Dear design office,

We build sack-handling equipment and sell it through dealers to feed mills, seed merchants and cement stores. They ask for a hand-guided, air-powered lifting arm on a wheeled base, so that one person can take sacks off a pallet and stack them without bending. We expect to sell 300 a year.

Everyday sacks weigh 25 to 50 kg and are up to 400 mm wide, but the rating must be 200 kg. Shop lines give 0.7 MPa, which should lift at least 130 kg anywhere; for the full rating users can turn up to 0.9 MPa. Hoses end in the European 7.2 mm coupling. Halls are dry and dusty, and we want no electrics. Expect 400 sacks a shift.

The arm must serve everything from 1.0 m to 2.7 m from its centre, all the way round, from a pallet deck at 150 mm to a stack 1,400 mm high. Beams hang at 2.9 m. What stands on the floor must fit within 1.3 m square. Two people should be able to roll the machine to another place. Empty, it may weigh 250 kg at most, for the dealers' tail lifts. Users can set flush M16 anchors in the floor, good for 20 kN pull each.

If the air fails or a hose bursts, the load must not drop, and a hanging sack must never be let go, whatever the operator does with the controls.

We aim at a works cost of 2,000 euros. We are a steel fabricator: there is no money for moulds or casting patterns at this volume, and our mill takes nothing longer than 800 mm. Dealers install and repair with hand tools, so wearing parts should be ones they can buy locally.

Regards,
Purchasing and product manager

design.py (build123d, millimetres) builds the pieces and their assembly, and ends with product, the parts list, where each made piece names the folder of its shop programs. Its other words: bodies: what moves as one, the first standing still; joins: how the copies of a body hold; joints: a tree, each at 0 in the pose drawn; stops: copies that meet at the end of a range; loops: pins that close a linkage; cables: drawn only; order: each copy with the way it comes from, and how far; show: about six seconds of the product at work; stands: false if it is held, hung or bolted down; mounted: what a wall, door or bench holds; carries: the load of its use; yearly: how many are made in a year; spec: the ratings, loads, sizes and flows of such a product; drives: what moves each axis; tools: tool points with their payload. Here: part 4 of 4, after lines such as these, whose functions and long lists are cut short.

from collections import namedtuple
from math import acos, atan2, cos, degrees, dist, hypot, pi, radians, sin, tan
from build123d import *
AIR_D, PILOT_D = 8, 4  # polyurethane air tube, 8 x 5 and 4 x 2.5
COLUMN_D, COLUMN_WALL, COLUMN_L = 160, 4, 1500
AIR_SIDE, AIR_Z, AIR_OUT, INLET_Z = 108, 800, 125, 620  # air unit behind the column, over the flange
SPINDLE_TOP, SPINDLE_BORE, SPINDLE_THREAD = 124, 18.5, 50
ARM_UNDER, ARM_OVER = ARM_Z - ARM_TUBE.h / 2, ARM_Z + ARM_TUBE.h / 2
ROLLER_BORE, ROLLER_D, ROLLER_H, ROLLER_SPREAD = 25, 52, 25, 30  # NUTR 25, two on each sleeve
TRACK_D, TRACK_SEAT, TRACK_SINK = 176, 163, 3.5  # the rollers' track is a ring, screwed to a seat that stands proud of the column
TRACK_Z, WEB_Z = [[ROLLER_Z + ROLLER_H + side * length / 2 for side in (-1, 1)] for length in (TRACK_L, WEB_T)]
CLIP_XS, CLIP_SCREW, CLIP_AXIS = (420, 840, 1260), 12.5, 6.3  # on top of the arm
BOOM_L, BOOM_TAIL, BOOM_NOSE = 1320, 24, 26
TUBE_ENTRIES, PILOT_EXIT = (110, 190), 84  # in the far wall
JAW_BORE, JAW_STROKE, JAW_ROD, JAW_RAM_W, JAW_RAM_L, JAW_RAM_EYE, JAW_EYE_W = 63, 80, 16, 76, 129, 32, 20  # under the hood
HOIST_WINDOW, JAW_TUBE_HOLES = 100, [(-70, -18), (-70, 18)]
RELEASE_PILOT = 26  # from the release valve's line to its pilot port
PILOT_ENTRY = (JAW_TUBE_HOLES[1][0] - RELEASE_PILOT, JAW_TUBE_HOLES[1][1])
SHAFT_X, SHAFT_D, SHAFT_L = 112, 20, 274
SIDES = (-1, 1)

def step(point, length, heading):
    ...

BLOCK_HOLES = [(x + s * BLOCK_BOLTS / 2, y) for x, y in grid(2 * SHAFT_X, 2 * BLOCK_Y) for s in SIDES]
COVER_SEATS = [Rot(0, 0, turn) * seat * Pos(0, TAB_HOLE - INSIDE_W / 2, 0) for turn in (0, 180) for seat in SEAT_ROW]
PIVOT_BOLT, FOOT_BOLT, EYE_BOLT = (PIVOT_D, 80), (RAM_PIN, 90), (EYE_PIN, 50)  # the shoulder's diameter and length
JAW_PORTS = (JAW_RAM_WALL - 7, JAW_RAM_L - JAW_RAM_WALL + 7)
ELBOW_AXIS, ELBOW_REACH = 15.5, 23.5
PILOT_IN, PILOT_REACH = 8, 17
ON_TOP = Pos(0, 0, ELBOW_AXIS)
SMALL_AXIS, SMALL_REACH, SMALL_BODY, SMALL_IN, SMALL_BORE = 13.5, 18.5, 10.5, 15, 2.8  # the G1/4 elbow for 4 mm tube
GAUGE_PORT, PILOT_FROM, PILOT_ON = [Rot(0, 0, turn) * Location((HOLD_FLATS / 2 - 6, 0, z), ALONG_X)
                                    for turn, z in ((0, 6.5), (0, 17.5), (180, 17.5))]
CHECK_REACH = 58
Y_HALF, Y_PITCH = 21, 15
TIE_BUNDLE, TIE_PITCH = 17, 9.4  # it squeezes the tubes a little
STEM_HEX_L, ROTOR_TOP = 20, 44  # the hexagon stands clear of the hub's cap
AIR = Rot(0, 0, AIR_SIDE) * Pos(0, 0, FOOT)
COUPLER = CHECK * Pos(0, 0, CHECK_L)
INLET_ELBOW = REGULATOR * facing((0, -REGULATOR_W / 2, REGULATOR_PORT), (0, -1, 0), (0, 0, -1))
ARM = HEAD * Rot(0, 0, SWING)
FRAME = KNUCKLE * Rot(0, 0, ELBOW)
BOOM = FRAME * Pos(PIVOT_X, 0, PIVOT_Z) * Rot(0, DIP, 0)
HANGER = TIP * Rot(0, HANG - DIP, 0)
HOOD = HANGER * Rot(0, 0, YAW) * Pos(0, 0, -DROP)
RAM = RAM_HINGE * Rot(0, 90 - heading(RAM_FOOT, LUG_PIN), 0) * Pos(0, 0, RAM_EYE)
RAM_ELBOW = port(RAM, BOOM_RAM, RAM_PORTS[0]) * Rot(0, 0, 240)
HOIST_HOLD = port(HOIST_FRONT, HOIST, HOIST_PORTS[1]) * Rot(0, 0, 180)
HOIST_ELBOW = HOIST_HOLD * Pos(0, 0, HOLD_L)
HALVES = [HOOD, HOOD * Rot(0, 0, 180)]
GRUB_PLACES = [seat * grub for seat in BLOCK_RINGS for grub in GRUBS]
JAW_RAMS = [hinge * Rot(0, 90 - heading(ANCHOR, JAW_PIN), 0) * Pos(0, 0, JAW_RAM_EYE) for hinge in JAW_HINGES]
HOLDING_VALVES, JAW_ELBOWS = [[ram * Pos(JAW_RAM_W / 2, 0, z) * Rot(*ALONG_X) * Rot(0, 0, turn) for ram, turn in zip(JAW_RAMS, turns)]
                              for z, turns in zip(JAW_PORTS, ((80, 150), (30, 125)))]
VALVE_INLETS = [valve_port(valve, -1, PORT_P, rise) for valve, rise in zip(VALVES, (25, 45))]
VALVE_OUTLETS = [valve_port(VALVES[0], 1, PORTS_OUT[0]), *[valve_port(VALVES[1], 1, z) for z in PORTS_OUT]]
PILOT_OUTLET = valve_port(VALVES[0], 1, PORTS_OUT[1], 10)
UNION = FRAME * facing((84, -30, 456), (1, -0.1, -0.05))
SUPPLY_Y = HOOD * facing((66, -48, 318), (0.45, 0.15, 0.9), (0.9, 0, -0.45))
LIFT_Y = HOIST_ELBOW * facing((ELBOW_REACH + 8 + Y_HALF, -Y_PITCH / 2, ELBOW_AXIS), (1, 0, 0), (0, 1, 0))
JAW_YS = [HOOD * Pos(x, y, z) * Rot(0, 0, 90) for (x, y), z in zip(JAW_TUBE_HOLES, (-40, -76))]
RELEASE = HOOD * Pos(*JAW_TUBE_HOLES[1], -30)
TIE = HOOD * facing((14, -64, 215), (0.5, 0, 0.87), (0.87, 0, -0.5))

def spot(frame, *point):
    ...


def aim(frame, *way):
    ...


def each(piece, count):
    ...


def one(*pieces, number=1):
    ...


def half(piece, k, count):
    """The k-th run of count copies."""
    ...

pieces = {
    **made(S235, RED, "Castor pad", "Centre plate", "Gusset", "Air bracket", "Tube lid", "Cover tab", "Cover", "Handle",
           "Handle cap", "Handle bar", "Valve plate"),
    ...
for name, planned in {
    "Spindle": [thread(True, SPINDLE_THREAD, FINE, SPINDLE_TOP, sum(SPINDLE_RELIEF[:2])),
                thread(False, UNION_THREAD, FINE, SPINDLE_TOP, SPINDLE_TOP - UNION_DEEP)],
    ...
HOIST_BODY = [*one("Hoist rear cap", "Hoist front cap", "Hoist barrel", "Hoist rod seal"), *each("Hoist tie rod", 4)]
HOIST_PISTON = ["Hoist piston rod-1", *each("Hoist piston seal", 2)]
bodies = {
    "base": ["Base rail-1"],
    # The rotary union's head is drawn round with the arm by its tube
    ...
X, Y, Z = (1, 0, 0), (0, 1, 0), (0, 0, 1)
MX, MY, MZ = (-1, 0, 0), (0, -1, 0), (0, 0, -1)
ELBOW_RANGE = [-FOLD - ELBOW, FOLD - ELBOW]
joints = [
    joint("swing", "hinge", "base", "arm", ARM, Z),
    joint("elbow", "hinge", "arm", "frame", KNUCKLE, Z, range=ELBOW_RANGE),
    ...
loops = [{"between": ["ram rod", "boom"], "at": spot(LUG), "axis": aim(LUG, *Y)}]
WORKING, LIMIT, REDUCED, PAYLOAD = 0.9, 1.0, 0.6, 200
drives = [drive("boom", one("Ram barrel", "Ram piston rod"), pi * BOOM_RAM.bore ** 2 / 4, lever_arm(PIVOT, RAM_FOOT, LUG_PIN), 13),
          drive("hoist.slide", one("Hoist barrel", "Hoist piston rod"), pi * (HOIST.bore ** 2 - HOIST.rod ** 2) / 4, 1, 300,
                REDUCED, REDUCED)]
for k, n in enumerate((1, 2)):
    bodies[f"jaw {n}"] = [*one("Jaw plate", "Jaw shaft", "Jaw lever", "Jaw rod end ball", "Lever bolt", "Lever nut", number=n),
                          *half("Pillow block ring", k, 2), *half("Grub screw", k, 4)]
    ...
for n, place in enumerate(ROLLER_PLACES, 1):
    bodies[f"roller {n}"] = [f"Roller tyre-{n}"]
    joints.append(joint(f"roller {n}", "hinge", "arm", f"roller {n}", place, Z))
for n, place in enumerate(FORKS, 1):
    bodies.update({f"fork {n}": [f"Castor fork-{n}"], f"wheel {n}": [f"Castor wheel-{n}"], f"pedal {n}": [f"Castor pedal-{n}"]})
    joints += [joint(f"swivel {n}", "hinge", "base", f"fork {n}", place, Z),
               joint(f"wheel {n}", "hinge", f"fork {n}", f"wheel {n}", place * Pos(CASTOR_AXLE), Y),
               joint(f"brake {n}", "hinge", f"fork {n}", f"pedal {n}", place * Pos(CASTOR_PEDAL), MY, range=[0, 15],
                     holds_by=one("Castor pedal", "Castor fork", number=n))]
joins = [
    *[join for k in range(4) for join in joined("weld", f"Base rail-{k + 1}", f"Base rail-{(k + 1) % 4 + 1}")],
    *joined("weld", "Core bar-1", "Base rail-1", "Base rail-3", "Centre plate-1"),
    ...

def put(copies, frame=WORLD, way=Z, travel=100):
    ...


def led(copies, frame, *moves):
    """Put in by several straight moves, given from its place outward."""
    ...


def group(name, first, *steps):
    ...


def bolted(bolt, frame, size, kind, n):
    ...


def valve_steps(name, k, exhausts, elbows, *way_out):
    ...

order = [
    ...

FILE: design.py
    *[s for k, n in enumerate((1, 2)) for s in (
        group(f"jaw {n}", f"Jaw plate-{n}", put(f"Jaw shaft-{n}", HALVES[k], MX, 40), put(f"Jaw lever-{n}", HALVES[k], X, 40),
              *[put(one("Pillow block", "Pillow block ring", number=2 * k + 1 + i), HALVES[k], way, 50) for i, way in enumerate((MY, Y))],
              *[put(copy, place, Z, 10) for copy, place in zip(half("Grub screw", k, 4), GRUB_PLACES[4 * k:])]),
        group(f"anchor {n}", f"Anchor pad-{n}", put(f"Anchor pin-{n}", HALVES[k], Y, 20),
              put(one("Jaw cylinder", "Jaw piston rod", number=n), HALVES[k], Y, 70),
              put(f"Anchor circlip-{n}", HALVES[k], Y, 10), put(one("Jaw elbow", "Holding valve", number=n), JAW_RAMS[k], X, 20)),
        group(f"eye {n}", one("Jaw rod end", "Jaw rod end ball", number=n), put(f"Jaw jam nut-{n}", JAW_RAMS[k], MZ, 30)),
        group(f"jaw drive {n}", f"@anchor {n}", put(f"@eye {n}", JAW_RAMS[k], Z, 30)))],
    group("hoist", [*HOIST_BODY, *HOIST_PISTON], put("Hoist silencer-1", HOOD, X, 20)),
    group("gripper", "Floor plate-1", put("Side plate-1", HOOD, MY, 30), put("Side plate-2", HOOD, Y, 30),
          put(each("Cover tab", 8), HOOD, Z, 30),
          put("@handle", HOOD, MX, 130), *[put(f"@jaw {k + 1}", HALVES[k], X, 280) for k in range(2)],
          *[led(bolt, HOOD, (0, 0, -35.5), (0, y, 0)) for bolt, (_, y) in zip(each("Block bolt", 8), BLOCK_HOLES)],
          *[led(copy, HOOD, (0, 0, 30), (x / 5, 0, 0)) if abs(x) > SHAFT_X else put(copy, HOOD, Z, 30)  # the outer ones lie under a tab
            for piece in ("Block washer", "Block nut") for copy, (x, _) in zip(each(piece, 8), BLOCK_HOLES)],
          *[s for k, n in enumerate((1, 2)) for s in (
              led(f"@jaw drive {n}", HALVES[k], (8, 0, 0), (0, 0, 29), (30, 0, 0), (0, 29, 0), (-45, 0, 0), (0, 0, 130)),
              put(half("Anchor screw", k, 2), HALVES[k], MY, 20),
              put(f"Lever bolt-{n}", HALVES[k], Y, 45), put(f"Lever nut-{n}", HALVES[k], MY, 20))],
          put("@hoist", HOOD, Z, 200), put(each("Hoist screw", 4), HOOD, MZ, 25), put(["Y piece-3", "Y piece-4"], HOOD, Z, 110),
          put("Release valve-1", HOOD, Z, 60),
          put("Cover-1", HOOD, Z, 620), *[put(screw, HOOD * seat, Z, 20) for screw, seat in zip(each("Cover screw", 8), COVER_SEATS)],
          put([*each("Cover grommet", 2), "Pilot grommet-1"], HOOD, Z, 20),
          *valve_steps("Lift valve", 0, one("Lowering throttle", "Valve silencer"),
                       one("Lift flow control", "Pilot elbow", "Valve elbow"), (70, 0, 0)),
          *valve_steps("Grip valve", 1, each("Valve silencer", 3)[1:], ["Grip check elbow-1", *each("Jaw flow control", 2)],
                       (8.2, 0, 0.9), (6, 0, 4), (54, 0, 14.5)),
          put("Hoist holding valve-1", HOOD, MY, 20), put("Hoist reducer-1", HOOD, MY, 20), put("Hoist jam nut-1", HOOD, Z, 40),
          put(one("Tip rod end", "Tip rod end ball"), HOOD, Z, 40)),
    put("@gripper", HOOD, MZ, 80), put(each("Tip spacer", 2), BOOM, X, 50), *bolted("Tip bolt-1", BOOM, EYE_BOLT, "Eye", 2),
    put([*each("Y piece", 2), "Tube union-1"], HOOD, MY, 30), {"put": ["Cable tie-1"], "in_place": "tied"},
]


def via(body, frame, point, way):
    return [body, spot(frame, *point), aim(frame, *Vector(way).normalized())]


def run(body, frame, *points):
    """Free points of a tube; each heads from the one before to the one after, unless a way is given with it."""
    places = [Vector(p[:3]) for p in points]
    return [via(body, frame, p[:3], p[3:] or tuple(places[min(k + 1, len(places) - 1)] - places[max(k - 1, 0)]))
            for k, p in enumerate(points)]


PUSHED_IN = 14
ELBOW_MOUTH, TOP_MOUTH, LOW_MOUTH = ((ELBOW_REACH, 0, ELBOW_AXIS), X), ((0, 0, Y_HALF), Z), ((0, 0, -Y_HALF), MZ)
CHECK_MOUTH, PILOT_MOUTH = ((CHECK_REACH, 0, ELBOW_AXIS), X), ((0, 0, PILOT_REACH), Z)
LEG_MOUTHS = [((side * Y_PITCH / 2, 0, -Y_HALF), MZ) for side in SIDES]


def out_of(body, fitting, mouth=ELBOW_MOUTH, pushed_in=PUSHED_IN):
    point, way = map(Vector, mouth)
    return [via(body, fitting, point - deep * way, way) for deep in (pushed_in, 0)]


def into(body, fitting, mouth=ELBOW_MOUTH, pushed_in=PUSHED_IN):
    point, way = map(Vector, mouth)
    return [via(body, fitting, point - deep * way, -way) for deep in (0, pushed_in)]


def tube(colour, *stretches, d=AIR_D):
    return {"d": d, "finish": colour, "through": sum(stretches, [])}


def tied(turn, way, r=TIE_PITCH / 2):
    """One of the tubes in the cable tie."""
    return run("hood", TIE, (*step((0, 0), r, turn), 0, *way))


TWIN = (AIR_D + PILOT_D) / 2 + 1


def beside(stretch, frame, side):
    """The way of a pilot tube that is strapped to that side of a larger one."""
    toward = Vector(aim(frame, *side))
    return [[body, list(Vector(point) + TWIN * (toward - toward.dot(Vector(way)) * Vector(way)).normalized()), way]
            for body, point, way in stretch]


ORANGE, BLUE, CLEAR = "#f0452d plastic", "#1f55d0 plastic", "clear"
CLIP_Z, BOOM_END = ARM_OVER + CLIP_AXIS, BOOM_L + BOOM_NOSE
LANE_Y, LANE_Z, PILOT_LANE = 13.5, 16.5, (-18.5, 12)  # the lanes pass over the tip spacers
HOIST_LOOP = run("hood", HOOD, (42, -52, 503, 1, 0.8, 0.3), (86, 35, 482, 0.1, 1, -0.5), (45, 150, 445, -0.6, 0.8, -0.2),
                 (-35, 165, 434, -1, -0.6, 0), (-70, 55, 430, -0.1, -1, 0.1))
TIP_LOOP = run("hanger", HANGER, (80, -8, -78, 0.35, 0.5, 1), (74, -LANE_Y, -19, -0.5, 0, 1))
ROOT_LOOP = run("boom", BOOM, (60, -62, 22, -1, -0.1, 0.4), (-32, -62, 67, -1, 0, 0.4), (-88, -62, 92, -1, 0, 0.8),
                (-112, -62, 133, 0.1, 0, 1), (-72, -62, 162, *X), (30, -66, 122, 1, 0, -0.7), (129, -104, 0, 0.5, 0, -1),
                (158, -97, -130, 0, 0.1, -1))
RAM_DROP = run("ram", RAM, (-90, -85, 80, 1, 0, -0.7))

# Air only; there is no wire. Supply: 0.7 to 1.0 MPa, 400 Nl/min while lifting, at the coupler plug > non-return valve > venting
#   shut-off > filter-regulator > column > rotary union > arm > boom > Y piece > both hand valves, in red 8 mm tube. The shut-off empties
#   all of this back through the regulator, so the gauge reads true. Lifts and jaws hold on; the manual releases let them down.
# Lift valve: its inlet's flow control sets the rise, and one throttle in A's exhaust the fall. A > blue tube > Y piece > reducer
#   (0.6 MPa) and holding valve on the hoist's rod side, and > holding valve on the boom cylinder's cap side. B > 4 mm tube, strapped
#   to the blue one > the pilots of both holding valves. Only "down" opens them: with the lever let go, a tube burst or the supply lost,
#   each cylinder keeps its own air. Lowering, the line stays near the load's pressure; the boom asks more than the hoist, so it is down
#   before the hoist has run out.
# Grip valve: a flow control in each outlet sets the jaws' speed. A > Y piece > holding valves > both jaw cylinders' cap sides (shut);
#   B > release valve > Y piece > both rod sides (open), and from each rod side a 4 mm tube to the pilot of its holding valve. The lever
#   stays at shut, but springs back from open to a closed centre: no order to open is stored, and open jaws stay open.
# Interlock: a clear 4 mm tube from the hoist's own chamber, on the cylinder's side of holding valve and throttle, pilots the release
#   valve, which shuts B off above 0.085 MPa. The empty gripper hangs on 0.07 MPa, and a 25 kg sack on 0.125, or over 0.1 while it is
#   lowered, wherever the boom stands. So the jaws open when the sack is set down, when they hang empty on the hoist, or at the very
#   bottom, 75 over the floor. A hoist that is drawn right in reads as loaded until it is let down. If the clear tube bursts, its choke
#   lets the hoist sink 7 mm/s
# If a sack tears, the trapped air throws the gripper up, by some 230 with 50 kg and 550 with 200 kg, as on any plain air lift; the
#   idle ports' throttles only soften the stroke's end. The operator keeps it at arm's length, and never leans over the handle.
# The loops behind the hoist pay out as it runs down.
cables = [
    tube(ORANGE, out_of("base", INLET_ELBOW),
         run("base", AIR, (132, -24, 680, 0.1, 0.3, -1), (110, -3, INLET_Z + 2, -1, 0.3, -0.2),
             (COLUMN_D / 2, 0, INLET_Z, *MX), (60, 0, INLET_Z, *MX),
             (0, 0, INLET_Z + 90, *Z), (0, 0, COLUMN_L + TRACK_Z[0], *Z), (0, 0, COLUMN_L + SPINDLE_TOP - 36 + PUSHED_IN, *Z))),
    tube(ORANGE, out_of("arm", ARM, ((0, 0, SPINDLE_TOP + ROTOR_TOP), Z)),
         run("arm", ARM, (27, 0, 194, *X), (78, 0, 162, 1, 0, -0.9), (170, 0, CLIP_Z + 2, *X),
             *[(x, 0, CLIP_Z, *X) for x in CLIP_XS], (1445, 20, 172, 1, 0.3, 0.3), (1570, 62, 215, 1, 0.2, 0.3)),
         run("frame", FRAME, (-120, 0, 272, -0.7, -0.3, 0.7), (-162, -22, 339, 0, -0.1, 1),
             (-128, -28, 409, 0.8, 0, 0.7), (-20, -26, 454, 1, 0, 0.15)), into("frame", UNION, LOW_MOUTH)),
    tube(ORANGE, out_of("frame", UNION, TOP_MOUTH), run("frame", FRAME, (210, -62, 432, 1, -0.3, -0.3)),
         run("boom", BOOM, (95, -85, 12, 1, 0, -0.2), (TUBE_ENTRIES[1] - 8, -52, 0, 0.6, 1, 0), (TUBE_ENTRIES[1], -23, 0, 0.15, 1, 0),
             (TUBE_ENTRIES[1] + 40, 8, 8, 1, 0.15, 0.2), (TUBE_ENTRIES[1] + 120, LANE_Y, LANE_Z, *X), (BOOM_END, LANE_Y, LANE_Z, *X)),
         run("hanger", HANGER, (85, 10, -2, 1, -0.1, -0.7), (118, -15, -66, 0, -0.6, -1)),
         run("hood", HOOD, (-102, 65, 416, 0, 1, -0.2), (-68, 165, 410, 0.7, 0.7, 0), (5, 188, 415, 1, -0.1, 0.1),
             (66, 115, 428, 0.4, -1, 0.1), (97, -8, 398, -0.05, -0.7, -0.7)), into("hood", SUPPLY_Y, TOP_MOUTH)),

    tube(ORANGE, out_of("hood", SUPPLY_Y, LEG_MOUTHS[1]), tied(-30, MZ),
         run("hood", HOOD, (-72, -84, 124, -1, 0, -0.55)), into("hood", VALVE_INLETS[0])),
    tube(ORANGE, out_of("hood", SUPPLY_Y, LEG_MOUTHS[0]), tied(210, MZ),
         run("hood", HOOD, (-68, -40, 163, -1, 0.9, -0.45)), into("hood", VALVE_INLETS[1], CHECK_MOUTH)),
    tube(BLUE, out_of("hood", VALVE_OUTLETS[0]), run("hood", HOOD, (-70, -48, 100, 1, -0.35, 0.5)), tied(90, Z),
         run("hood", HOOD, (14, -57, 279, -0.55, -0.4, 1)), into("hood", LIFT_Y, TOP_MOUTH)),
    tube(BLUE, out_of("hood", LIFT_Y, LEG_MOUTHS[1]), into("hood", HOIST_ELBOW)),
    tube(BLUE, out_of("hood", LIFT_Y, LEG_MOUTHS[0]), run("hood", HOOD, (-14, -85, 445, 0.2, 0.15, 1)), HOIST_LOOP, TIP_LOOP,
         run("boom", BOOM, (BOOM_END, -LANE_Y, LANE_Z, *MX), (400, -LANE_Y, LANE_Z, *MX), (260, -10, -10, *MX),
             (TUBE_ENTRIES[0] + 36, 6, -8, -1, 0, 0.2), (TUBE_ENTRIES[0], -23, 0, -0.15, -1, 0)),
         ROOT_LOOP, RAM_DROP, into("ram", RAM_ELBOW)),
    tube(BLUE, out_of("hood", PILOT_OUTLET, ((SMALL_REACH, 0, SMALL_AXIS), X)),
         run("hood", HOOD, (-112, -21, 81, 1, -0.2, 0.45), (-72, -39, 101, 1, -0.35, 0.6), (-27, -51, 153, 0.7, -0.2, 1)),
         tied(150, Z, TIE_BUNDLE / 2 - PILOT_D / 2), run("hood", HOOD, (7, -55, 276, -0.4, -0.2, 1)),
         into("hood", HOIST_HOLD * PILOT_FROM, PILOT_MOUTH, PILOT_IN), d=PILOT_D),
    tube(BLUE, out_of("hood", HOIST_HOLD * PILOT_ON, PILOT_MOUTH, PILOT_IN), beside(HOIST_LOOP[:1], HOOD, (-1, 1, 0)),
         beside(HOIST_LOOP[1:], HOOD, Z), beside(TIP_LOOP, HANGER, (-1, -1, 0)),
         run("boom", BOOM, (BOOM_END, *PILOT_LANE, *MX), (400, *PILOT_LANE, *MX), (260, -16, -16, *MX), (150, 2, -17, *MX),
             (PILOT_EXIT + 12, 0, -6, -1, -0.8, 0.4), (PILOT_EXIT, -23, 0, 0, -1, 0), (PILOT_EXIT - 6, -50, 3, -0.5, -1, 0.3)),
         beside(ROOT_LOOP, BOOM, MY), beside(RAM_DROP, RAM, MY), run("ram", RAM, (-22, -126, 24, 1, -0.1, -0.6)),
         into("ram", RAM_ELBOW * ON_TOP, PILOT_MOUTH, PILOT_IN), d=PILOT_D),
    *[tube(ORANGE, out_of("hood", place), run("hood", HOOD, bow, (*hole, 5, *MZ)), into("hood", piece, TOP_MOUTH))
      for place, bow, hole, piece in zip(VALVE_OUTLETS[1:], [(-101, 42, 58, 0.45, -1, -0.65), (-105, 59, 55, 0.6, -0.7, -0.6)],
                                         JAW_TUBE_HOLES, (JAW_YS[0], RELEASE))],
    tube(ORANGE, out_of("hood", RELEASE, LOW_MOUTH), into("hood", JAW_YS[1], TOP_MOUTH)),
    tube(ORANGE, out_of("hood", JAW_YS[0], LEG_MOUTHS[0]), run("hood", HOOD, (-85, -34, -94, -0.85, -0.7, -1)),
         into("jaw cylinder 1", HOLDING_VALVES[0])),
    tube(ORANGE, out_of("hood", JAW_YS[0], LEG_MOUTHS[1]),
         run("hood", HOOD, (-57, -9, -112, 0.1, 0.3, -1), (-57, 29, -150, *Y), (-20, 61, -135, 1, 0.05, 0.3)),
         into("jaw cylinder 2", HOLDING_VALVES[1])),
    tube(ORANGE, out_of("hood", JAW_YS[1], LEG_MOUTHS[1]), run("hood", HOOD, (-44, 56, -119, 0.8, 1, 0.8)),
         into("jaw cylinder 2", JAW_ELBOWS[1])),
    tube(ORANGE, out_of("hood", JAW_YS[1], LEG_MOUTHS[0]), run("hood", HOOD, (-74, -24, -134, *MY), (-38, -60, -124, 1, -0.2, 0.3)),
         into("jaw cylinder 1", JAW_ELBOWS[0])),
    *[tube(BLUE, out_of(f"jaw cylinder {k + 1}", JAW_ELBOWS[k] * ON_TOP, PILOT_MOUTH, PILOT_IN),
           run(f"jaw cylinder {k + 1}", JAW_RAMS[k], *[(JAW_RAM_W / 2 + 52, 0, z, *MZ) for z in (JAW_PORTS[1] - 20, JAW_PORTS[0] + 20)]),
           into(f"jaw cylinder {k + 1}", HOLDING_VALVES[k] * ON_TOP, PILOT_MOUTH, PILOT_IN), d=PILOT_D) for k in range(2)],
    tube(CLEAR, out_of("hood", HOIST_HOLD * GAUGE_PORT, PILOT_MOUTH, PILOT_IN),
         run("hood", HOOD, (-24, -48, 340, -0.6, 0.15, -1), (-44, -39, 295, -0.15, 0.4, -1), (-47, -8, 215, 0, 0.3, -1),
             (-54, 2, 125, -0.3, 0.05, -1), (-97, 6, 56, -0.3, 0.2, -1), (*PILOT_ENTRY, 3, *MZ)),
         into("hood", RELEASE * Pos(-RELEASE_PILOT, 0, 0), PILOT_MOUTH, PILOT_IN), d=PILOT_D),
]


# Both lifts share one line, and the hoist asks less pressure: it lifts the sack straight up before the boom rises, and runs out last.
TOGETHER = {  # the gripper hangs plumb under the boom, the idle rollers run round the column, and one valve works both jaws
    "boom": {"boom": 1, "tip": 1}, "swing": {"swing": 1, **{f"roller {n}": TRACK_D / ROLLER_D for n in range(1, 5)}},
    "jaws": {"jaw 1": 1, "jaw 2": 1},
    "elbow": {"elbow": 1}, "hoist": {"hoist.slide": 1}, "yaw": {"hoist.turn": 1}, "lift_lever": {"lift lever": 1},
    "grip_lever": {"grip lever": 1}}


def move(seconds, **to):
    return {"move": {name: ratio * value for key, value in to.items() for name, ratio in TOGETHER[key].items()}, "seconds": seconds}


product = {
    "name": "Pneumatic sack manipulator",
    "yearly": 300,
    "pieces": pieces, "bodies": bodies, "joins": joins, "joints": joints, "loops": loops, "drives": drives,
    "stops": [{"joint": "elbow", "at": end, "between": ["Upright-1", buffer]} for end, buffer in zip(ELBOW_RANGE, each("Buffer", 2))],
    "tools": [{"on": "Floor plate-1", "at": spot(HOOD, 0, 0, -260), "payload_kg": PAYLOAD}],
    "carries": [{"on": each("Jaw plate", 2), "newtons": round(9.81 * PAYLOAD)}],
    # Swing and elbow are free until locked, so the base is never left bare. Before it is wheeled, or a stud is undone, ten 50 kg sacks are laid
    # on the grid: the empty machine then stands with its arm anywhere (centre of mass 285 out at most, castors 413), on a slope of 12 deg.
    # For work it is rolled over four flush M16 anchors in the floor. Studs drop in from above, through the core bar and the middle cross
    # bars, each with a nut and a 50 mm washer over and under the bar: 9.6 kN a stud at the rated load, 15 kN where the boom stalls.
    # For 50 kg sacks 1,000 kg of ballast will do instead (590 kg on a castor), with the filter-regulator locked at 0.32 MPa and the
    # hoist's reducer at 0.22, so that neither lift can raise what would tip it. Studs and ballast belong to the site
    "stands": False, "mounted": ["Core bar-1", "Cross bar-2", "Cross bar-5"],
    "cables": cables, "order": order,
    "show": [
        move(0.7, boom=-19, lift_lever=-15),
        move(0.3, hoist=120),
        move(0.7, hoist=480, jaws=56, grip_lever=30),
        move(0.5, jaws=0, grip_lever=0, lift_lever=0),
        move(0.7, hoist=0, lift_lever=15),
        move(1.0, boom=22),
        move(1.4, swing=80, elbow=55, yaw=-45, lift_lever=0),
        move(0.6, boom=8, lift_lever=-15),
        move(0.5, jaws=56, grip_lever=30, lift_lever=0),
        move(0.2, grip_lever=15),
        move(1.3, swing=0, elbow=0, boom=0, yaw=0, jaws=0, grip_lever=0)],
    "spec": {
        "grams": 164000,
        "loads": [{"in": f"{name} barrel-1", "bar": 10 * LIMIT} for name in ("Ram", "Hoist")],
        "flows": [{"of": "air", "bar": 10 * WORKING, "in": spot(COUPLER, 0, 0, 24),
                   "out": spot(INLET_ELBOW, ELBOW_REACH - 3, 0, ELBOW_AXIS),
                   "open": {"shutoff": 0}, "shut": {"shutoff": 90}, "bore": 5}]},
}
